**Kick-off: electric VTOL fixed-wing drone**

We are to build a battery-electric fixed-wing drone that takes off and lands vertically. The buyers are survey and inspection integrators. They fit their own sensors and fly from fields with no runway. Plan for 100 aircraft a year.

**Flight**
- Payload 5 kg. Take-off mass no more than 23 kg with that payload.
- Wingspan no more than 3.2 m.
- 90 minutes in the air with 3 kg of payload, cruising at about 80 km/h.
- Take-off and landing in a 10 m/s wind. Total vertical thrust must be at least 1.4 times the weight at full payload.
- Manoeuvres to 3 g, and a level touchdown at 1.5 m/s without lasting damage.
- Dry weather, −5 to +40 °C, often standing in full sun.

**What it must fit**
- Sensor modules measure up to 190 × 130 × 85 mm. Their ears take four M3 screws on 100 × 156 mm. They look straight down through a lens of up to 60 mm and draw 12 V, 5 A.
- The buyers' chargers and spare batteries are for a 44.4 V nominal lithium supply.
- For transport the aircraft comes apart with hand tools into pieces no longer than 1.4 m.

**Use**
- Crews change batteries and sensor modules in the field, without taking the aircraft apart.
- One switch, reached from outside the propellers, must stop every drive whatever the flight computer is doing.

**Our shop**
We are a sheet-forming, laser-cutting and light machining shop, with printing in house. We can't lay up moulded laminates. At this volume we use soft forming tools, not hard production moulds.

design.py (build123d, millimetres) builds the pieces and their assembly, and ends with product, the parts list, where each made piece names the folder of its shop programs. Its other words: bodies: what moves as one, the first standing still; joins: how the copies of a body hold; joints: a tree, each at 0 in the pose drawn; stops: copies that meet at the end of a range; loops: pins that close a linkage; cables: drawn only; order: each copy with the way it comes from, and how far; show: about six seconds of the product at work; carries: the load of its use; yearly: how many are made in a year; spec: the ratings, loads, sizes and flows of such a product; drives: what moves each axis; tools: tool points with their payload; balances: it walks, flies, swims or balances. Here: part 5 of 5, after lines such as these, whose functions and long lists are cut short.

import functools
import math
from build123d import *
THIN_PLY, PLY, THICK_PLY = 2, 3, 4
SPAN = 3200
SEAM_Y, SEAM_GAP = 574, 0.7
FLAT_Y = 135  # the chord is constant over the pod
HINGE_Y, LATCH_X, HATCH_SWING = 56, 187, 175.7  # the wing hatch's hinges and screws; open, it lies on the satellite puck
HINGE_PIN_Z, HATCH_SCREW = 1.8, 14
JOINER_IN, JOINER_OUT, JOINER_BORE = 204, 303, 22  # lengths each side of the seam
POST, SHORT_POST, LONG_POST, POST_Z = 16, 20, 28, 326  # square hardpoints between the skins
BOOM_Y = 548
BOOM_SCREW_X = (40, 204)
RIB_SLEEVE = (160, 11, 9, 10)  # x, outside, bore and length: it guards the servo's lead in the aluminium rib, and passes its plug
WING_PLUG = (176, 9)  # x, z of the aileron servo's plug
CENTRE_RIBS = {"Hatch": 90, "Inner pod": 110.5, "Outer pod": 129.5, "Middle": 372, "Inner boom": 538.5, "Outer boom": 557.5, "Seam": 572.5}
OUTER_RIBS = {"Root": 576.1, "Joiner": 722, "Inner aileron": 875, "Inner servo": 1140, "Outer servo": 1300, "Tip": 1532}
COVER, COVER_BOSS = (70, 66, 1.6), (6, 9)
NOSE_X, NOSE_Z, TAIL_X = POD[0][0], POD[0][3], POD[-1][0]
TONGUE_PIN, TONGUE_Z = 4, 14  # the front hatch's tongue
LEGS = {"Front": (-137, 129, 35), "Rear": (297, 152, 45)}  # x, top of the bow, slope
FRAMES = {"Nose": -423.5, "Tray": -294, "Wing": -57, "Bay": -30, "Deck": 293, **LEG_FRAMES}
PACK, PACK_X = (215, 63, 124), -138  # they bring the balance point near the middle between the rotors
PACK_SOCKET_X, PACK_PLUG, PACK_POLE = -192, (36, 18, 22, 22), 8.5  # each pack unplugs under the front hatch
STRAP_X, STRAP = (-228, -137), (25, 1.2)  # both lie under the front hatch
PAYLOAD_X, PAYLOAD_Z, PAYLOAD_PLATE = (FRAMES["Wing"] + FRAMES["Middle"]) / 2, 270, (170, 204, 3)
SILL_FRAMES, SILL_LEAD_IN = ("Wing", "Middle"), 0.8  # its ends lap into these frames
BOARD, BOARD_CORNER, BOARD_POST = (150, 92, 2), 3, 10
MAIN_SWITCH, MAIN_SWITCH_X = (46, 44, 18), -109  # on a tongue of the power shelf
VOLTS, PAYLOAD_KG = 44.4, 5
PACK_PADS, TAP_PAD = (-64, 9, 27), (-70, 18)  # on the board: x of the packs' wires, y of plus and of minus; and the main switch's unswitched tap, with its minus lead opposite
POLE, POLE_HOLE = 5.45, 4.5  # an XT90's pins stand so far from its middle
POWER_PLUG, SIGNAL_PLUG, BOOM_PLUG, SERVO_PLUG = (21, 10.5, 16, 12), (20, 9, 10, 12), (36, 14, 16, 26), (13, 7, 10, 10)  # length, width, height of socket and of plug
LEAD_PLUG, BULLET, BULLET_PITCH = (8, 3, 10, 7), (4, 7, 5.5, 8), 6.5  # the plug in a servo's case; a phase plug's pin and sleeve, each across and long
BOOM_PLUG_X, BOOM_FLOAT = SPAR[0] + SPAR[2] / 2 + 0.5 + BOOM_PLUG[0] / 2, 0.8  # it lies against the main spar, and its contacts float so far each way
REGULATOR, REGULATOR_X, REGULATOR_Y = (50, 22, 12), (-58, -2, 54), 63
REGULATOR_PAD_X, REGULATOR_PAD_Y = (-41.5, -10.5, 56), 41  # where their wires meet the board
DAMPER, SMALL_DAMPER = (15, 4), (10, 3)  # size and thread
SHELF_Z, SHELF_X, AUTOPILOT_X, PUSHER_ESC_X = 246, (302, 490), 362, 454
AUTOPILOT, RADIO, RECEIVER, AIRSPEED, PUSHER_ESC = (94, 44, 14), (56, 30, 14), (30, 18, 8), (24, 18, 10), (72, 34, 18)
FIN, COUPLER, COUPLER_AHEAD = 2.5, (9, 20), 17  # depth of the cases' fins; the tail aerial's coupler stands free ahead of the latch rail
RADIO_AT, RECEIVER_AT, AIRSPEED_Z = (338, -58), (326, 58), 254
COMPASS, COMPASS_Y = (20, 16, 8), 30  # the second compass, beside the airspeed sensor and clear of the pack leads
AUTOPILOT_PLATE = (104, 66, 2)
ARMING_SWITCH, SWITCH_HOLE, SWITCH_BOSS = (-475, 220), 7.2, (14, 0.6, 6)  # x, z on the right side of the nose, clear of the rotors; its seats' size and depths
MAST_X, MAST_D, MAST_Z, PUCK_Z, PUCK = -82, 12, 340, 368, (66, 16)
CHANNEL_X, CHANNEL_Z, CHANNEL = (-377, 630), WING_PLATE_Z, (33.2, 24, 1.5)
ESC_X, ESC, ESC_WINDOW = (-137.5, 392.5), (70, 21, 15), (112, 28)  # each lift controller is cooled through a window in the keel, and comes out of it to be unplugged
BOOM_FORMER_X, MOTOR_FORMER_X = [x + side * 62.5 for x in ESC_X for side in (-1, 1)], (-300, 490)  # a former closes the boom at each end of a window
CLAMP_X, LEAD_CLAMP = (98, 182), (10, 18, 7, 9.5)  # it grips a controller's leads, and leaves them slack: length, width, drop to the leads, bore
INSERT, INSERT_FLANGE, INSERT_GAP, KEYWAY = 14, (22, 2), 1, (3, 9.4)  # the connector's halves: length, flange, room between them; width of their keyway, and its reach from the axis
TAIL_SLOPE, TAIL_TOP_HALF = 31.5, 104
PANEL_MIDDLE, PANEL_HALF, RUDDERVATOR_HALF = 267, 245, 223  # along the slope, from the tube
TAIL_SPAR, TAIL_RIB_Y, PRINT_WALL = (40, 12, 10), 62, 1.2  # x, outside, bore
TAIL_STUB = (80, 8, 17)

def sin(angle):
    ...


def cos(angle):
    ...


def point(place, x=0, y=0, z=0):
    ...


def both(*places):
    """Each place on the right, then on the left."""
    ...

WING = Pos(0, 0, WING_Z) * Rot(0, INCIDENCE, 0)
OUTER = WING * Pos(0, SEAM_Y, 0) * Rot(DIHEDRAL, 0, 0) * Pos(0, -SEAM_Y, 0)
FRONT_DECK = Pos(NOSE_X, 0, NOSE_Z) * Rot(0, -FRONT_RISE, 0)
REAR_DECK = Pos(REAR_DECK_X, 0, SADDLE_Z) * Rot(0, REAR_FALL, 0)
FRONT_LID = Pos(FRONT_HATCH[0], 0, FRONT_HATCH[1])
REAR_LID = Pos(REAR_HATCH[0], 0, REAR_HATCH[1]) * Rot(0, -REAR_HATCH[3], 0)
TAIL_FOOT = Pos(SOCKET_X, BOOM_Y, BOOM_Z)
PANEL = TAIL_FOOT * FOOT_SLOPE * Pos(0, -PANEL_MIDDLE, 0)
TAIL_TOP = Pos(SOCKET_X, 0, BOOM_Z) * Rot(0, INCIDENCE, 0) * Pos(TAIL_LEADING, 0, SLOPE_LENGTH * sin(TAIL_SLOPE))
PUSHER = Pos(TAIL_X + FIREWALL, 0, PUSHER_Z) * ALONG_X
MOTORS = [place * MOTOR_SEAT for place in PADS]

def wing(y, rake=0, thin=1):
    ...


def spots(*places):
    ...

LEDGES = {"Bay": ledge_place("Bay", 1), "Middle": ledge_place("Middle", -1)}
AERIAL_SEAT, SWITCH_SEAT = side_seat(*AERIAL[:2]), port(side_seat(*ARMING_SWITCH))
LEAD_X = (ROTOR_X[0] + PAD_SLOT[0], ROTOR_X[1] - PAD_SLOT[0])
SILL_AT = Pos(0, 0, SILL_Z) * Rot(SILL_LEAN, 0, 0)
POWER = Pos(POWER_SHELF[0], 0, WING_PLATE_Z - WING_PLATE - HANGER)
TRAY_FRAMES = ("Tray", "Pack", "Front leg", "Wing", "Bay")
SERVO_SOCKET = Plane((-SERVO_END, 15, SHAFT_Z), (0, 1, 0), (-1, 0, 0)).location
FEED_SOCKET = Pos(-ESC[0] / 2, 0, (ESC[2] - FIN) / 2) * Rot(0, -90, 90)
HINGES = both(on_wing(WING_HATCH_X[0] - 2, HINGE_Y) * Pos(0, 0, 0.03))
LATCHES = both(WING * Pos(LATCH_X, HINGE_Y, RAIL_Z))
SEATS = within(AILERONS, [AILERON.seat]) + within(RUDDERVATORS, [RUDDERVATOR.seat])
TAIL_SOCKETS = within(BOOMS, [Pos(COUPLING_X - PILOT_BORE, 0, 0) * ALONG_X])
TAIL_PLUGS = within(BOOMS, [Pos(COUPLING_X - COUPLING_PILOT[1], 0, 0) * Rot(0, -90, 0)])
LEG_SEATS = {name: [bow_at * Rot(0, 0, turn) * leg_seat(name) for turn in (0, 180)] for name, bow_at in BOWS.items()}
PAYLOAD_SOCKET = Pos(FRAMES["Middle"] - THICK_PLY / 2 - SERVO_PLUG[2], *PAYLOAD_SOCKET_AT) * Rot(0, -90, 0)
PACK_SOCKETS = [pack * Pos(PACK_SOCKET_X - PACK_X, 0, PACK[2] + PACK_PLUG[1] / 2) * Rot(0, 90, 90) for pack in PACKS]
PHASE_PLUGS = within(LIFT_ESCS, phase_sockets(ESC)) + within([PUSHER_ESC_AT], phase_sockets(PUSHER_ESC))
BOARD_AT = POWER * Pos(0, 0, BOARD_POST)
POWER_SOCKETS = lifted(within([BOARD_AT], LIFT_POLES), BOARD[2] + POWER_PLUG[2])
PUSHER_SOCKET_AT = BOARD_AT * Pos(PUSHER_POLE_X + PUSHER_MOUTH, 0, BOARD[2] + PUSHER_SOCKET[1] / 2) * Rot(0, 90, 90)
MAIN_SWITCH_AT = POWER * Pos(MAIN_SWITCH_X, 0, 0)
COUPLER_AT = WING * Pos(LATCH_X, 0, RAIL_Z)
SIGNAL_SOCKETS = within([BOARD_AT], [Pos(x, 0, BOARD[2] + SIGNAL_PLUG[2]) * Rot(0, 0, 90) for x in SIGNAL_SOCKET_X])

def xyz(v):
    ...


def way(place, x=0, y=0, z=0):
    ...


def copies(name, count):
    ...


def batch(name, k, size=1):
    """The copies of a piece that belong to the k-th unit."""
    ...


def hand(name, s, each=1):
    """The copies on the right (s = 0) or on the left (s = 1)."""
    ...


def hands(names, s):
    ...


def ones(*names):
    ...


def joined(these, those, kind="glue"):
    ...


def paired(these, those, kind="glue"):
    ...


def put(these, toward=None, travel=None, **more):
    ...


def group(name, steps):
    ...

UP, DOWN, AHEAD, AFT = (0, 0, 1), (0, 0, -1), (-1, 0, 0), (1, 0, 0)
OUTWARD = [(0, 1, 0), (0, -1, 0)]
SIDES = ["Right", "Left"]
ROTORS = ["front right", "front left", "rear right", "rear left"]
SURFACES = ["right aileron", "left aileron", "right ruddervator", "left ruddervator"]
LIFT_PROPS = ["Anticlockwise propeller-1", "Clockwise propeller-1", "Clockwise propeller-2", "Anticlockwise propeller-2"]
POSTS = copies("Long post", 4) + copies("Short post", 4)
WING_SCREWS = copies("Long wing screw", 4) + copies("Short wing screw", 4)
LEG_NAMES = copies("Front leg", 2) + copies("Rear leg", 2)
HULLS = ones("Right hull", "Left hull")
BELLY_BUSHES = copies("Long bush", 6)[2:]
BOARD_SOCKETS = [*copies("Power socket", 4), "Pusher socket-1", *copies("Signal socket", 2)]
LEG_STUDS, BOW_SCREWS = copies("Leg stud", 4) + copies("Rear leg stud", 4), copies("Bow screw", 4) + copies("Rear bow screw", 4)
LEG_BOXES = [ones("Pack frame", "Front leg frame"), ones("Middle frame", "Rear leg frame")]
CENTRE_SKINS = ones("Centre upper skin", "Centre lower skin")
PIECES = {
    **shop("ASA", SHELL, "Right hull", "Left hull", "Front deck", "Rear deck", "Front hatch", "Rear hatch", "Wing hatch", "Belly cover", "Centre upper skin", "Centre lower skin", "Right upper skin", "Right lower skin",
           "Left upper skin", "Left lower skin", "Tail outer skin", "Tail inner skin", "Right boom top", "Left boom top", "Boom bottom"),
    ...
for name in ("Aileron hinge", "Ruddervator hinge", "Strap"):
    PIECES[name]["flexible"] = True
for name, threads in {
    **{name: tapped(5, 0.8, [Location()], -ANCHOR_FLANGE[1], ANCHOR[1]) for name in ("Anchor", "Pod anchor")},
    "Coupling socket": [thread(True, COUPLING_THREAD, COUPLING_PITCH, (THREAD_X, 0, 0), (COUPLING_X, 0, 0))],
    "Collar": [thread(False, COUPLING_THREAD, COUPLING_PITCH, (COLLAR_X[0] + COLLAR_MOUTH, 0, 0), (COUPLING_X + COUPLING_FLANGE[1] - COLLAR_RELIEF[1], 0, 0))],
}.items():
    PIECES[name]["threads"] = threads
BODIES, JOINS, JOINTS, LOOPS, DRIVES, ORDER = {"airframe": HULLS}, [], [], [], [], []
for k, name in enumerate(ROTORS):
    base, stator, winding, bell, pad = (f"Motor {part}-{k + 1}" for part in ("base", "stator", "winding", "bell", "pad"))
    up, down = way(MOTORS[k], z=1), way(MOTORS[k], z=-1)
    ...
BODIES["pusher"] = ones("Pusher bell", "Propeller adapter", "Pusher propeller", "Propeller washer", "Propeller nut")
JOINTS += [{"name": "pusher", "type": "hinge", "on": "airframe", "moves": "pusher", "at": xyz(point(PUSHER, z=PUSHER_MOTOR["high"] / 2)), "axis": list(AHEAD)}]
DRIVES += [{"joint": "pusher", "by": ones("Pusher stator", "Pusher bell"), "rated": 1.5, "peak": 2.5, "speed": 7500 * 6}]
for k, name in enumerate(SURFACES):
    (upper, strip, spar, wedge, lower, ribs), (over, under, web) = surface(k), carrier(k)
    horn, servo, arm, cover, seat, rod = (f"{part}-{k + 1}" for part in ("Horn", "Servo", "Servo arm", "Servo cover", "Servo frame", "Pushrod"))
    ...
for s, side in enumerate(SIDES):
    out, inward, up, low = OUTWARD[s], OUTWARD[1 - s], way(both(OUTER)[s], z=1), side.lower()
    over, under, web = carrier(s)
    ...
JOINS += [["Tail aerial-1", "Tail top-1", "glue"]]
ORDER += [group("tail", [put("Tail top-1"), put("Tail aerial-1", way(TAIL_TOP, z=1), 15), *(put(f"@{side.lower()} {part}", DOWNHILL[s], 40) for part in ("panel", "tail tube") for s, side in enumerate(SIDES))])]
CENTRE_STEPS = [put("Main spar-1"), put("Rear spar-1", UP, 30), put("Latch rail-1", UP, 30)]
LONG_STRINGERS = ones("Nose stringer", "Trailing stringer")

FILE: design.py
for s, side in enumerate(SIDES):
    ribs = inner_hatch, hatch_rib, inner_pod, outer_pod, middle, inner_boom, outer_boom, seam = [f"Hatch rib-{s + 3}", *hands([f"{name} rib" for name in CENTRE_RIBS], s)]
    front_pod, front_boom, rear_pod, rear_boom = POSTS[s::2]
    block, wing_socket, boom_plug, wedge, *stringers = hands(["Lock block", "Wing socket", "Boom plug", "Centre trailing strip", "Front stringer", "Spar stringer", "Rear stringer"], s)
    tape = f"{side} centre tape-1"
    JOINS += [*joined(ribs, [*CENTRE_SKINS, "Main spar-1", "Rear spar-1", *LONG_STRINGERS]), *joined([inner_hatch, hatch_rib], [front_pod, "Latch rail-1", "Wing nose block-1"]), *joined([rear_pod], [inner_pod, outer_pod]),
              *joined([front_boom, rear_boom, boom_plug], [inner_boom, outer_boom]), *joined([block], [outer_boom, seam]), [wing_socket, seam, "glue"],
              *joined(stringers, [outer_pod, middle, inner_boom]), *joined([*stringers, tape, wedge], CENTRE_SKINS), [stringers[1], "Main spar-1", "glue"]]
    CENTRE_STEPS += [*(put(these, OUTWARD[s], 520) for these in (inner_hatch, front_pod, [hatch_rib, inner_pod], rear_pod, [outer_pod, middle, inner_boom], [front_boom, rear_boom], [outer_boom, seam])),
                     put(block, UP, 50), put(stringers, way(WING, z=1), 50), put(boom_plug, DOWN, 40), put(wing_socket, OUTWARD[s], 20), put(tape, AHEAD, 20)]
JOINS += [[*CENTRE_SKINS, "glue"], *joined(["Wing nose block-1", *LONG_STRINGERS], CENTRE_SKINS), *joined(copies("Fixed leaf", 2), CENTRE_SKINS[:1]), ["Coax coupler-1", "Latch rail-1", "glue"],
          *joined(copies("Hatch leaf", 2) + batch("Short bush", 2, 2), ["Wing hatch-1"])]
ORDER += [group("centre wing", [*CENTRE_STEPS, put([*LONG_STRINGERS, "Coax coupler-1"], way(WING, z=1), 50), put("Wing nose block-1", AHEAD, 40), put(CENTRE_SKINS[1], DOWN, 40), put(copies("Centre trailing strip", 2), UP, 20),
                                put(CENTRE_SKINS[0], UP, 50)])]

# ---- The wing hatch swings forward once its two screws are out
UNDONE = {f"{side.lower()} hatch screw": 360 * (HATCH_SCREW + 1) / 0.5 for side in SIDES}
BODIES |= {"wing hatch": ["Wing hatch-1", *copies("Hatch leaf", 2), *batch("Short bush", 2, 2)], **{name: batch("Wing hatch screw", s) for s, name in enumerate(UNDONE)}}
JOINTS += [*({"name": name, "type": "screw", "on": "airframe", "moves": name, "at": xyz(latch.position), "axis": way(latch, z=1), "pitch": 0.5, "range": [0, turns], "comes_out": True}
             for (name, turns), latch in zip(UNDONE.items(), LATCHES)),
           {"name": "wing hatch", "type": "hinge", "on": "airframe", "moves": "wing hatch", "at": xyz(point(HINGES[0], z=HINGE_PIN_Z)), "axis": list(OUTWARD[1]), "range": [0, HATCH_SWING], "after": UNDONE, "holds_by": "hand"}]
STOPS = [{"joint": "wing hatch", "at": 0, "between": ["Short bush-5", "Latch rail-1"]}, {"joint": "wing hatch", "at": HATCH_SWING, "between": ones("Wing hatch", "Satellite puck")}]

# ---- Hatches, legs and electrics, built aside
JOINS += [*joined(["Front hatch-1"], ["Hatch tongue-1", *copies("Long bush", 2)]), *joined(["Rear hatch-1"], copies("Short bush", 4)), *joined(["Belly cover-1"], BELLY_BUSHES),
          *joined(copies("Front seal", 2), ["Front deck-1"]), *joined(copies("Rear seal", 2), ["Rear deck-1"]),
          *joined(["Front deck-1"], copies("Rivet nut", 2), "crimp"), *joined(["Rear deck-1"], copies("Rivet nut", 6)[2:], "crimp"), *joined(["Mast-1"], ones("Front deck", "Mast bracket", "Mast sleeve", "Satellite puck")),
          *paired(copies("Sole", 4), LEG_NAMES), *paired(copies("Pack pad", 2), copies("Battery pack", 2)),
          *joined(BOARD_SOCKETS, ["Power board-1"], "solder"), *joined([*copies("Regulator", 3), "Main switch-1"], ["Power shelf-1"]), *joined(["Pusher controller-1"], batch("Phase plug", 4, 3), "press"),
          *paired(copies("Power plug", 5) + copies("Signal plug", 2) + copies("Pack plug", 2), BOARD_SOCKETS + copies("Pack socket", 2), "press"), ["Autopilot-1", "Autopilot plate-1", "glue"],
          *joined(ones("Data radio", "Receiver"), ["Avionics shelf-1"]), *joined(ones("Airspeed sensor", "Second compass"), ["Nose frame-1"]), ["Pitot-1", "Nose-1", "glue"],
          *joined(copies("Shelf nut", 2), ["Avionics shelf-1"]), ["Payload socket-1", "Middle frame-1", "glue"], *joined(copies("Firewall insert", 4), ["Tail ring-1"], "press")]
FRONT_UP, REAR_UP = way(FRONT_DECK, z=1), way(REAR_DECK * REAR_LID, z=1)
ORDER += [
    group("front hatch", [put("Front hatch-1"), put("Hatch tongue-1", way(FRONT_DECK, 1, 0, -0.3), 12), put(copies("Long bush", 2), FRONT_UP, 40)]),
    group("rear hatch", [put("Rear hatch-1"), put(copies("Short bush", 4), REAR_UP, 20)]),
    *(group(f"{side.lower()} pack", [put(hands(["Battery pack", "Pack socket"], s)), put(batch("Pack pad", s), OUTWARD[1 - s], 10)]) for s, side in enumerate(SIDES)),
    group("belly cover", [put("Belly cover-1"), put(BELLY_BUSHES, DOWN, 40)]),
    group("wing hatch", [put("Wing hatch-1"), put(batch("Short bush", 2, 2), way(WING, z=1), 20), *(put(hands(["Fixed leaf", "Hatch leaf"], s), UP, 15) for s in (0, 1))]),
    group("front deck", [put("Front deck-1"), put([*copies("Rivet nut", 2), *copies("Front seal", 2)], FRONT_UP, 40), put("Mast-1", UP, 20), put("Mast sleeve-1", UP, 20), put("Satellite puck-1", UP, 20)]),
    group("rear deck", [put("Rear deck-1"), put([*copies("Rivet nut", 6)[2:], *copies("Rear seal", 2)], REAR_UP, 30), put("Deck frame-1", DOWN, 40)]),
    *(group(f"{name.lower()} legs", [put(f"{name} bow-1"), *(step for s, seat in enumerate(LEG_SEATS[name]) for step in (
        put(LEG_NAMES[2 * j + s], way(seat, z=-1), 20), put(batch("Leg screw", 2 * j + s, 4), way(seat, z=1), 15), put(f"Sole-{2 * j + s + 1}", DOWN, 10)))]) for j, name in enumerate(LEGS)),
    group("power unit", [put("Power shelf-1"), put(copies("Board post", 4) + copies("Hanger", 4) + copies("Regulator", 3) + ["Main switch-1"], UP, 30), put(batch("Board screw", 0, 4) + batch("Hanger screw", 0, 4), DOWN, 15),
                         put("Power board-1", UP, 30), put(BOARD_SOCKETS + batch("Board screw", 1, 4), UP, 30)]),
    *(group(f"{name.lower()} leg box", [put(batch("Leg plate", j)), put(batch("Leg nut", j, 4), UP, 20), *(step for k, toward in enumerate((AHEAD, AFT)) for step in (
        put(LEG_BOXES[j][k], toward, 10), *(put(batch(part, 2 * j + 1 - k, 2), toward, 20) for part in ("Frame washer", "Frame bolt")), put(batch("Frame nut", 2 * j + 1 - k, 2), (AFT, AHEAD)[k], 8)))])
      for j, name in enumerate(LEGS)),
    *(group(f"{name.lower()} ledge", [put(batch("Cover ledge", j)), put(batch("Tray nut", j, 2), UP, 10)]) for j, name in enumerate(LEDGES)),
    group("payload cradle", [put(copies("Bay rail", 2)), put(copies("Payload damper", 4), UP, 20), put(copies("Rail screw", 4), DOWN, 25), put("Payload plate-1", UP, 20), put(copies("Payload screw", 4), UP, 15)]),
    group("wing plate", [put("Wing plate-1"), put(copies("Pod anchor", 4), DOWN, 30), put(copies("Spacer", 2) + batch("Spacer", 2, 2), UP, 30), put("Plate doubler-1", UP, 30),
                         put("@power unit", DOWN, 40), put(batch("Hanger screw", 1, 4), UP, 20)]),
    group("avionics", [put("Avionics shelf-1"), put(copies("Autopilot damper", 4) + ones("Data radio", "Receiver"), UP, 20), put(copies("Shelf screw", 4) + copies("Shelf nut", 2), DOWN, 30),
                       put("Pusher controller-1", UP, 20), put(copies("Pusher controller screw", 2), UP, 30), put("Autopilot plate-1", UP, 20), put(copies("Autopilot screw", 4) + ["Autopilot-1"], UP, 20)]),
    group("cruise motor", [put([*ones("Pusher base", "Pusher stator", "Pusher winding", "Pusher bell", "Propeller adapter"), *copies("Pusher bearing", 2)]), put("Firewall-1", AHEAD, 20), put(copies("Pusher screw", 4), AHEAD, 20)]),
]

# ---- Pod, and the whole craft
KEEL_TAPES, CHINE_TAPES = ones("Front keel tape", "Rear keel tape"), [ones(f"{side} front tape", f"{side} rear tape") for side in SIDES]
JOINS += [*joined(HULLS, ones(*(f"{name} frame" for name in FRAMES), "Wing plate", "Plate doubler", "Avionics shelf", "Tail ring", "Front deck", "Rear deck", "Nose") + KEEL_TAPES), [*HULLS, "glue"],
          *(j for half, tapes in zip(HULLS, CHINE_TAPES) for j in joined([half], tapes) + paired(tapes, ones("Front deck", "Rear deck"))),
          *joined(["Tray-1"], ones(*(f"{name} frame" for name in TRAY_FRAMES), "Pack stop") + batch("Tray nut", 2, 2)), ["Mast bracket-1", "Wing frame-1", "glue"],
          *joined(["Wing plate-1", *copies("Bay rail", 2)], ones("Wing frame", "Middle frame")), *joined(["Wing plate-1"], copies("Pod anchor", 4) + [f"Spacer-{k}" for k in (1, 2, 5, 6)] + ["Plate doubler-1"]),
          *paired(ones("Rear leg frame", "Deck frame"), ones("Avionics shelf", "Rear deck")), *paired(LEG_STUDS, HULLS[::-1] * 4),
          *(j for k, name in enumerate(LEDGES) for j in joined(batch("Cover ledge", k), [f"{name} frame-1", *batch("Tray nut", k, 2)])),
          *(j for k in (0, 1) for j in joined(batch("Leg plate", k), LEG_BOXES[k]) + joined(batch("Leg plate", k), batch("Leg nut", k, 4), "press")),
          *paired(copies("Bay sill", 2), HULLS), *joined(copies("Bay sill", 2), ones(*(f"{name} frame" for name in SILL_FRAMES))),
          *joined(["Front deck-1"], ones("Nose", "Nose frame", "Wing frame")), *joined(["Nose-1"], ["Nose frame-1"]), ["Tail ring-1", "Rear deck-1", "glue"],
          *joined(copies("Strap", 2), ["Tray-1", *copies("Battery pack", 2)], "tie")]  # the straps close with hook and loop
ORDER += [
    group("nose", [put("Nose-1"), put("Arming switch-1", way(SWITCH_SEAT, z=-1), 16), put("Switch nut-1", way(SWITCH_SEAT, z=1), 12)]),
    put("Tray-1"), put("Pack stop-1", UP, 20), put(batch("Tray nut", 2, 2), DOWN, 10), put("Wing frame-1", path=[[0, 0, -THICK_PLY - 1], [-260, 0, 0]]), put("Mast bracket-1", AHEAD, 20),
    put([*ones("Tray frame", "Bay frame"), "@front leg box"], DOWN, 160), put("@bay ledge", AFT, 10), put("@payload cradle", AFT, 20), put("@wing plate", AFT, 20), put("@rear leg box", AFT, 20),
    put(["@middle ledge", "Payload socket-1"], AHEAD, 10), put("@avionics", UP, 20), *(put(batch("Bay sill", s), way(place, z=-1), 20) for s, place in enumerate(both(SILL_AT))), put(KEEL_TAPES, DOWN, 20),
    put("Right hull-1", OUTWARD[0], 160), put(ones("Nose frame", "Tail ring"), OUTWARD[1], 100), put("Left hull-1", OUTWARD[1], 160), put(LEG_STUDS, DOWN, 40),
    put(ones("Airspeed sensor", "Second compass"), AFT, 20), put("Side aerial-1", way(AERIAL_SEAT, z=1), 20), put("Aerial nut-1", way(AERIAL_SEAT, z=-1), 8),
    put("@nose", AHEAD, 30), put("Pitot-1", AHEAD, 50), *(put(tapes, path=[[0, 3 * OUTWARD[1 - s][1], 0], [0, 0, 40]]) for s, tapes in enumerate(CHINE_TAPES)), put(["@front deck", "@rear deck"], UP, 80),
    put(copies("Firewall insert", 4), AFT, 15), put(batch("Phase plug", 4, 3), path=[[8, 0, 0], [0, 0, 32], [-95, 0, 0], [0, 0, 90]]), put("@cruise motor", AFT, 20), put(copies("Firewall screw", 4), AFT, 70),
    put(["@front legs", "@rear legs"], DOWN, 20), put(BOW_SCREWS, DOWN, 50), put("Power plug-5", path=[[40, 0, 0], [0, 0, -45], [-30, 0, 0], [0, 0, -160]]),
    put("@centre wing", UP, 60), put(["@right boom", "@left boom"], DOWN, 50), put(copies("Post washer", 8), UP, 30), put(WING_SCREWS, UP, 60), put("@tail", AFT, 40), put(copies("Set screw", 2), DOWN, 10),
    *(put(f"@{side.lower()} wing", OUTWARD[s], JOINER_IN + 20) for s, side in enumerate(SIDES)), put(copies("Lock screw", 2), way(WING, z=1), 30),
    put(copies("Power plug", 4) + copies("Signal plug", 2), UP, 60), put("@wing hatch", way(WING, z=1), 30), put(copies("Wing hatch screw", 2), way(WING, z=1), 25),
    *(put(f"@{side.lower()} pack", path=[[-116, 0, 0], [0, 0, 220]]) for side in SIDES), put("Front stop-1", path=[[-10, 0, 0], [0, 0, 220]]), put(copies("Stop screw", 2), UP, 200),
    put(copies("Strap", 2), in_place="tied"), put(copies("Pack plug", 2), AFT, 12),
    put("@belly cover", DOWN, 50), put(copies("Belly screw", 4), DOWN, 40),
    put("@front hatch", turn={"at": xyz(point(FRONT_DECK * FRONT_LID, z=TONGUE_Z + 4)), "axis": [0, 1, 0], "angle": -3}, path=[[7 * c for c in way(FRONT_DECK, 1)], [60 * c for c in FRONT_UP]]), put(copies("Front hatch screw", 2), FRONT_UP, 50),
    put("@rear hatch", REAR_UP, 30), put(copies("Rear hatch screw", 4), REAR_UP, 30),
    *(put(part, way(MOTORS[k], z=1), 20) for k in range(4) for part in (LIFT_PROPS[k], f"Clamp plate-{k + 1}", batch("Propeller screw", k, 2))),
    *(put(name, AFT, 60) for name in ones("Pusher propeller", "Propeller washer", "Propeller nut")),
]



def cable(d, finish, stops, start, end):
    """Through the stops; start and end are its directions where it leaves and arrives."""
    stops = [Vector(stop) for stop in stops]
    ways = [Vector(start), *((c - b).normalized() * (b - a).length + (b - a).normalized() * (c - b).length for a, b, c in zip(stops, stops[1:], stops[2:])), Vector(end)]
    return {"d": d, "finish": finish, "through": [["airframe", xyz(stop), xyz(toward.normalized())] for stop, toward in zip(stops, ways)]}


def mirrored(s, stops):
    return [(x, y * (1 - 2 * s), z) for x, y, z in map(tuple, stops)]


def mean_line(place, x, y):
    return point(place, x, y, wing(y).middle(x))


def slack(start, end, across, bights):
    """The stops of a lead that lies in bights between two points, so that its end can be drawn out."""
    start, end = Vector(start), Vector(end)
    return [start + (end - start) * (k + 0.5) / bights + Vector(across) * (-1) ** k for k in range(bights)]


def turn_out(start, z):
    """The stops of a lead that rises from a plug and turns toward the right wing at the height z."""
    r = z - start.Z
    return [*(start + Vector(0, 1 - cos(a), sin(a)) * r for a in (0, 30, 60, 90)), start + Vector(0, r + 6, r)]


def servo_lead(k, stops, start):
    """It passes over a boss of the frame and ends at the plug in the servo's case."""
    over = COVER[2] + COVER_BOSS[1] + 3
    approach = [(-29, 31, over - 1), (-25, 19, over - 3)] if k in (1, 2) else [(-22, -29, over), (-28, 0, over - 1.5), (-24.5, 11, over - 3.5)]
    last = [*(point(SEATS[k], *stop) for stop in approach), point(SEATS[k] * SERVO_SOCKET, z=LEAD_PLUG[3])]
    return cable(3, SIGNAL, [*stops, *last], start, way(SEATS[k], 1))


def tail_way(side):
    """Along the right boom to its coupling; it passes beside the rear controller, and leaves that its way out."""
    beside = [(ESC_X[1] + x, 12.7, 296) for x in (-44, -20, 20, 44)]
    stops = [(172, 7, 294), (250, 9, 294), (BOOM_FORMER_X[2], 8.5, 295), *beside, (BOOM_FORMER_X[3], 8.5, 295), (MOTOR_FORMER_X[1], 6, 294.5), (540, 3, 295), (640, 2, 299)]
    return [*((x, BOOM_Y + side * y, z) for x, y, z in stops), point(TAIL_SOCKETS[0], 0, 2 * side, -INSERT)]


SHEATH, RED, SIGNAL = "black rubber", "red rubber", "grey plastic"
AWG = {8: 6.5, 10: 5.5, 12: 4.5, 14: 3.5}  # outside of a silicone wire
BOARD_TOP, PACK_LEAD = BOARD_AT * Pos(0, 0, BOARD[2]), point(PACK_SOCKETS[0], z=PACK_PLUG[3])
SWITCH_ENDS, SWITCH_Z = [MAIN_SWITCH_AT.position.X + end * MAIN_SWITCH[0] / 2 for end in (-1, 1)], MAIN_SWITCH_AT.position.Z + MAIN_SWITCH[2] - 5
# The packs' four leads lie in one flat bundle under the mast's compass, the pluses in the middle, so that their fields cancel. Each pair closes up over the rear strap, and the left one crosses there
PAIR_MEETS, PAIR_PITCH, BUNDLE, BUNDLE_Z, BUNDLE_PITCH = Vector(STRAP_X[1], 24, PACK_LEAD.Z), 8, [(-100, 9), (FRAMES["Wing"], 8)], 304.2, 7.2
PACK_EDGE = (PACK_X + PACK[0] / 2 - 6, 6, BUNDLE_Z - 0.3)  # the pluses keep their height to the packs' rear edge
PUSHER_LEAD, LOOM = point(PUSHER_SOCKET_AT, z=POWER_PLUG[3]), point(SIGNAL_SOCKETS[1], z=SIGNAL_PLUG[3])
CLAMP_Z, PLUG_FACE = CHANNEL_Z - CHANNEL[2] - LEAD_CLAMP[2], BOOM_Y - POST / 2
COUPLER_ENDS = [point(COUPLER_AT, -COUPLER_AHEAD, end * COUPLER[1] / 2, 1) for end in (1, -1)]
PORT_Z, PORT_X = SHELF_Z + SMALL_DAMPER[0] + AUTOPILOT_PLATE[2] + AUTOPILOT[2] - 4, (AUTOPILOT_X - 34, AUTOPILOT_X + 34)
CABLES = [
    *(cable(AWG[10], finish, [PUSHER_LEAD + (0, y, 0), (243, y, 278), (252, y, 246), (290, y, 221), (340, y, 221), (385, y, 238), (PUSHER_ESC_X - PUSHER_ESC[0] / 2, y, 252)], AFT, (1, 0, 0.3))
      for finish, y in ((RED, -POLE), (SHEATH, POLE))),
    *(cable(4, SHEATH, [point(seat, z=BULLET[3]), (508, 1.3 * y - 2, 250), (512, y - 7, 241), (510, y - 15, 227), (516, y - 19, 212), (534, y - 15, 210), (543, y - 10, 229), (542, y - 4, 256)], AFT, (-0.1, 0.2, 1))
      for seat, y in zip(PHASE_PLUGS[-3:], (-4.4, 0, 4.4))),
    cable(6, SIGNAL, [(80, -10, 313.5), (92, -40, 310), (130, -49, 306), (200, -46, 303), (260, -20, 296), (302, -2, 296), (PORT_X[0], 0, PORT_Z)], (0, -1, 0), DOWN),
    cable(4, SIGNAL, [(MAST_X, 0, PUCK_Z), (MAST_X, 0, MAST_Z + 6), (MAST_X, 0.5, MAST_Z - 4), (-80, 27, 316), (-76, 70, 306), (-57, 98, 294), (0, 112, 290), (120, 112, 290), (228, 100, 290), (270, 58, 290),
                      (300, 32, 296), (PORT_X[0], 12, PORT_Z)], DOWN, DOWN),
    cable(3, SIGNAL, [(-417, -9, AIRSPEED_Z), (-398, -55, 250), (-340, -86, 252), (-137, -100, 272), (-57, -104, 288), (0, -112, 290), (120, -112, 290), (228, -100, 290), (270, -58, 290), (300, -32, 296),
                      (PORT_X[0], -12, PORT_Z)], (0, -1, 0), DOWN),
    cable(3, SIGNAL, [(-418, COMPASS_Y + COMPASS[1] / 2, AIRSPEED_Z), (-398, 60, 256), (-340, 84, 262), (-240, 100, 276), (-137, 106, 284), (-57, 108, 282), (0, 118, 281), (120, 118, 281), (228, 106, 281),
                      (270, 64, 281), (304, 48, 280), (336, 40, 273), (345, AUTOPILOT[1] / 2, 265)], (0, 1, 0), (0, -1, 0)),
    *(cable(3.5, "clear", [(NOSE_X + 34, y, NOSE_Z), (-470, 2 * y, 222), (-432, 2 * y, 220), (-416, 2 * y, AIRSPEED_Z - AIRSPEED[0] / 2)], AFT, UP) for y in (-2.1, 2.1)),
    cable(2.5, SHEATH, [(RADIO_AT[0] - RADIO[0] / 2, RADIO_AT[1], 256), (290, -64, 256), point(AERIAL_SEAT, z=-7)], AHEAD, way(AERIAL_SEAT, z=1)),
    cable(3, SIGNAL, [(RADIO_AT[0] + RADIO[0] / 2, -55, 253), (388, -48, 266), (395, -27, 285), (PORT_X[1], -12, PORT_Z)], AFT, DOWN),
    cable(3, SIGNAL, [(RECEIVER_AT[0] + RECEIVER[0] / 2, RECEIVER_AT[1], 250), (385, 60, 262), (396, 29, 285), (PORT_X[1], 12, PORT_Z)], AFT, DOWN),
    cable(2, SIGNAL, [(392, -AUTOPILOT[1] / 2, 265), (412, -38, 263), (434, -PUSHER_ESC[1] / 2, 255)], (0, -1, 0), (0, 1, 0)),
    cable(2.5, SIGNAL, [point(SWITCH_SEAT, z=-SWITCH_BOSS[2] - 15), (-448, 22, 220), (-423, 32, 218), (-380, 68, 236), (-330, 86, 252), (-137, 98, 272), (-57, 86, 286), (-20, 66, 291),
                        point(MAIN_SWITCH_AT, -10, MAIN_SWITCH[1] / 2, 5)], way(SWITCH_SEAT, z=-1), (0, -1, 0)),
    *(cable(2, finish, [(SWITCH_ENDS[1], y, SWITCH_Z + 2), point(BOARD_TOP, x, y, 0.5)], AFT, (1, 0, -0.6)) for finish, (x, y) in zip((RED, SHEATH), spots(TAP_PAD))),
    *(cable(3, RED, [point(POWER, x - 4, REGULATOR_Y - REGULATOR[1] / 2, 10.5), point(BOARD_TOP, x + 2, REGULATOR_PAD_Y + 1, 1.5)], (0.4, -1, 1), (0.6, -1, -0.25)) for x in REGULATOR_PAD_X),
    cable(3, RED, [point(POWER, REGULATOR_X[2] + REGULATOR[0] / 2, REGULATOR_Y - 4, 5), (232, 60, 288), (252, 70, 262), point(PAYLOAD_SOCKET, SERVO_PLUG[0] / 2, 0, -5)], AFT, DOWN),
]

for s in (0, 1):
    out = OUTWARD[s]
    side_cable = lambda d, finish, stops, start, end: cable(d, finish, mirrored(s, stops), *mirrored(s, (start, end)))
    plus, minus = (point(BOARD_TOP, PACK_PADS[0], y, AWG[8] / 2 - 0.2) for y in PACK_PADS[1:])
    # Packs and controllers are not handed: plus is at the square end of each keyed plug, and minus at the chamfered end
    red, black = ([PACK_LEAD + Vector(out) * k * PACK_POLE, PAIR_MEETS + Vector(UP if s else out) * k * PAIR_PITCH / 2, *((x, y + k * BUNDLE_PITCH / 2, BUNDLE_Z) for x, y in BUNDLE)] for k in (-1, 1))
    CABLES += [
        side_cable(AWG[8], RED, [*red, PACK_EDGE, (SWITCH_ENDS[0], plus.Y, SWITCH_Z + 1.5)], AFT, AFT),
        side_cable(AWG[8], RED, [(SWITCH_ENDS[1], plus.Y, SWITCH_Z + 1.5), plus], (1, 0, 0.2), (1, 0, -0.1)),
        side_cable(AWG[8], SHEATH, [*black, (SWITCH_ENDS[0], minus.Y, 303), minus], AFT, (1, 0, -0.1)),
        *(side_cable(AWG[12], finish, [*turn_out(top + (0, y, 0), z), (top.X, FLAT_Y, z), (top.X, CENTRE_RIBS["Middle"], z - 0.5), (top.X, PLUG_FACE, z - 2.5)], UP, OUTWARD[0])
          for top in (point(seat, z=POWER_PLUG[3]) for seat in POWER_SOCKETS[::2]) for finish, y, z in ((RED, -POLE, 346), (SHEATH, POLE, 340.5))),
        side_cable(3, SIGNAL, [*turn_out(LOOM + (0, 3.5, 0), 339.5), (LOOM.X, FLAT_Y, 339.5), (LOOM.X, PLUG_FACE, 338)], UP, OUTWARD[0]),
        side_cable(3, SIGNAL, [*turn_out(LOOM + (0, 8, 0), 334.5), (LOOM.X + 3, 70, 334.5), (153, FLAT_Y, 334.5), (166, CENTRE_RIBS["Middle"], 336),
                               *(point(WING, WING_PLUG[0], y, WING_PLUG[1]) for y in (525, SEAM_Y - SERVO_PLUG[2]))], UP, OUTWARD[0]),
        servo_lead(s, mirrored(s, [point(WING, WING_PLUG[0], SEAM_Y + SERVO_PLUG[3], WING_PLUG[1]), mean_line(OUTER, 172, OUTER_RIBS["Joiner"]), *(mean_line(OUTER, RIB_SLEEVE[0], y) for y in (860, 890)),
                                   *slack(mean_line(OUTER, 156, 900), mean_line(OUTER, 170, 1125), (15, 0, 0), 5), mean_line(OUTER, 170, OUTER_RIBS["Inner servo"])]), out),
        side_cable(3.5, SIGNAL, [(BOOM_PLUG_X, BOOM_Y + 3, 305.5), *tail_way(1)], (0.6, 0, -1), AFT),
        servo_lead(s + 2, mirrored(s, [point(TAIL_PLUGS[0], -2, 0, -INSERT), point(TAIL_FOOT, 0, 2, -2), point(TAIL_FOOT, 85, 0, -2), point(PANEL, 88, PANEL_HALF, 0),
                                       *slack(point(PANEL, 72, RUDDERVATOR_HALF - 6, 0), point(PANEL, 72, TAIL_RIB_Y + 12, 0), (16, 0, 0), 3), point(PANEL, 66, TAIL_RIB_Y, 0)]), AFT),
    ]
    for to, esc, clamp, lead in zip((-1, 1), ESC_X, CLAMP_X, LEAD_X):
        ahead, plug_x, former_x, pole_z = (to, 0, 0), esc - to * (ESC[0] / 2 + POWER_PLUG[3]), BOOM_FORMER_X[1 + (to > 0)], CHANNEL_Z - CHANNEL[2] - FEED_SOCKET.position.Z
        bights, plus_y = slack((BOOM_SCREW_X[to > 0] + to * 12, 0, 301), (former_x - to * 8, 0, 301), (0, 0, -6.5), 3), 2.3 * to * out[1]
        CABLES += [side_cable(d, finish, [Vector(0, BOOM_Y + y, z) + stop for stop in ((BOOM_PLUG_X + to * BOOM_PLUG[0] / 2, 0, CLAMP_Z + 1), *((clamp + k * LEAD_CLAMP[0], 0, CLAMP_Z) for k in (-to / 2, to / 2)),
                                                                                     (BOOM_SCREW_X[to > 0], 0, CLAMP_Z - 1), *bights, (former_x, 0, 305))] + [(plug_x, BOOM_Y + 2 * y, pole_z + z)], ahead, ahead)
                   for d, finish, y, z in ((AWG[12], RED, plus_y, 0), (AWG[12], SHEATH, -plus_y, 0), (1.6, SIGNAL, 0, -2.6))]
        CABLES += [side_cable(AWG[14], SHEATH, [(esc + to * (ESC[0] / 2 + BULLET[3]), BOOM_Y + k * BULLET_PITCH, pole_z), (BOOM_FORMER_X[3 * (to > 0)], BOOM_Y + k * 5, 306), (MOTOR_FORMER_X[to > 0], BOOM_Y + k * 4, 302),
                                                (lead - to * 13, BOOM_Y + k * 3.6, 301.5), (lead - to * 0.5, BOOM_Y + k * 3.5 - 0.4, 314), (lead, BOOM_Y + k * 3.5 + 0.3, 326)], ahead, UP) for k in (-1, 0, 1)]
CABLES += [cable(2.5, SHEATH, [point(TAIL_PLUGS[0], 2, 0, -INSERT), point(TAIL_FOOT, 0, 2, 2), point(TAIL_FOOT, 88, 2, 2),
                               *(point(PANEL, x, y, z) for x, y, z in ((100, PANEL_HALF, 0), (106, TAIL_RIB_Y, 0), (124, 33, 2), (125, 0, 2), (124, -33, 2), (106, -TAIL_RIB_Y, 0), (85, -PANEL_HALF, 0))),
                               point(TAIL_TOP, TAIL_STUB[0], TAIL_TOP_HALF - 12, -0.5), point(TAIL_TOP, TAIL_STUB[0], 16, -4), point(TAIL_TOP, TAIL_STUB[0], 0, 6)], AFT, way(TAIL_TOP, 0, -0.4, 1)),
           cable(2.5, SHEATH, [(BOOM_PLUG_X, BOOM_Y - 3, 305.5), *tail_way(-1)], (0.6, 0, -1), AFT),
           cable(2.5, SHEATH, [COUPLER_ENDS[0], (163, 34, 351), (149, 54, 351), (LOOM.X, 72, 348), (LOOM.X, FLAT_Y, 345), (LOOM.X, PLUG_FACE, 343)], OUTWARD[0], OUTWARD[0]),
           cable(2.5, SHEATH, [COUPLER_ENDS[1], (174, -26, 332), (184, -13, 318), (202, 22, 308), (240, 44, 290), (270, 48, 272), (290, 57, 257), (RECEIVER_AT[0] - RECEIVER[0] / 2, RECEIVER_AT[1], 251)], OUTWARD[1], (1, 0, -0.2))]


def rotors(turns):
    return {f"{name} rotor": 360 * turns for name in ROTORS}


def surfaces(roll, pitch):
    return dict(zip(SURFACES, (roll, -roll, pitch, pitch)))


product = {
    "name": "Electric VTOL fixed-wing drone",
    "yearly": 100,
    "pieces": PIECES,
    "bodies": BODIES,
    "joins": JOINS,
    "joints": JOINTS,
    "stops": STOPS,
    "loops": LOOPS,
    "drives": DRIVES,
    "tools": [{"on": "Payload plate-1", "at": [PAYLOAD_X, 0, PAYLOAD_Z], "payload_kg": PAYLOAD_KG}],
    "carries": [{"on": ["Payload plate-1"], "newtons": round(9.81 * PAYLOAD_KG)}],
    "balances": True,
    # Each pack has a 180 A plug, an 8 AWG pair and a 150 A channel of the main switch for its 140 A, or for the whole transition if the other pack fails.
    # The main switch's gate drive and key contact return to the packs' minus by a thin lead to the power board.
    # Three fused regulators, on the main switch's unswitched tap, make 5 V 3 A (autopilot, radio, receiver, satellite puck, airspeed sensor, second compass), 7.4 V 10 A (four servos) and 12 V 5 A (payload socket).
    # Lift motors, 55 A peak: each has its own 60 A fuse, XT90, 12 AWG pair and two 90 A poles of the boom plug to a 60 A controller, and three 14 AWG phases; autopilot outputs 5 to 8. They brake electrically.
    # Pusher, 60 A peak: an 80 A fuse, an XT90 and a 10 AWG pair to the 100 A controller on the avionics shelf, and three phases; output 3.
    # Aileron servos: outputs 1 and 2, through the wing plugs. Ruddervator servos: outputs 4 and 9, through the boom plugs and the tail couplings.
    # Satellite puck, second compass, airspeed sensor, radio and receiver each have a lead to the autopilot. The tail aerial's coax runs through the right coupling, boom plug and wing to the receiver.
    # Stop: the arming switch in the nose opens the main switch, which cuts all five drives whatever the autopilot does. In flight the radio's kill channel stops the outputs.
    "cables": CABLES,
    "order": ORDER,
    "show": [{"move": surfaces(22, -24), "seconds": 0.7}, {"move": surfaces(-22, 20), "seconds": 0.9}, {"move": {**surfaces(0, 0), **rotors(1)}, "seconds": 0.7},
             {"move": rotors(5), "seconds": 1.3, "steady": True}, {"move": {**rotors(8), "pusher": 1080}, "seconds": 1.2, "steady": True},
             {"move": {**surfaces(15, -12), "pusher": 2160}, "seconds": 0.8, "steady": True}, {"move": {**surfaces(0, 0), "pusher": 3240}, "seconds": 0.8, "steady": True}],
    "spec": {"size": [None, SPAN, None], "grams": 23000 - 1000 * PAYLOAD_KG, "volts": VOLTS,
             "loads": [*({"on": pad, "newtons": 98, "way": list(UP), "at": xyz(seat.position)} for pad, seat in zip(hand("Motor pad", 0, 2), MOTORS[::2])),
                       {"on": "Firewall-1", "newtons": 90, "way": list(AHEAD), "at": xyz(PUSHER.position)}]},
}
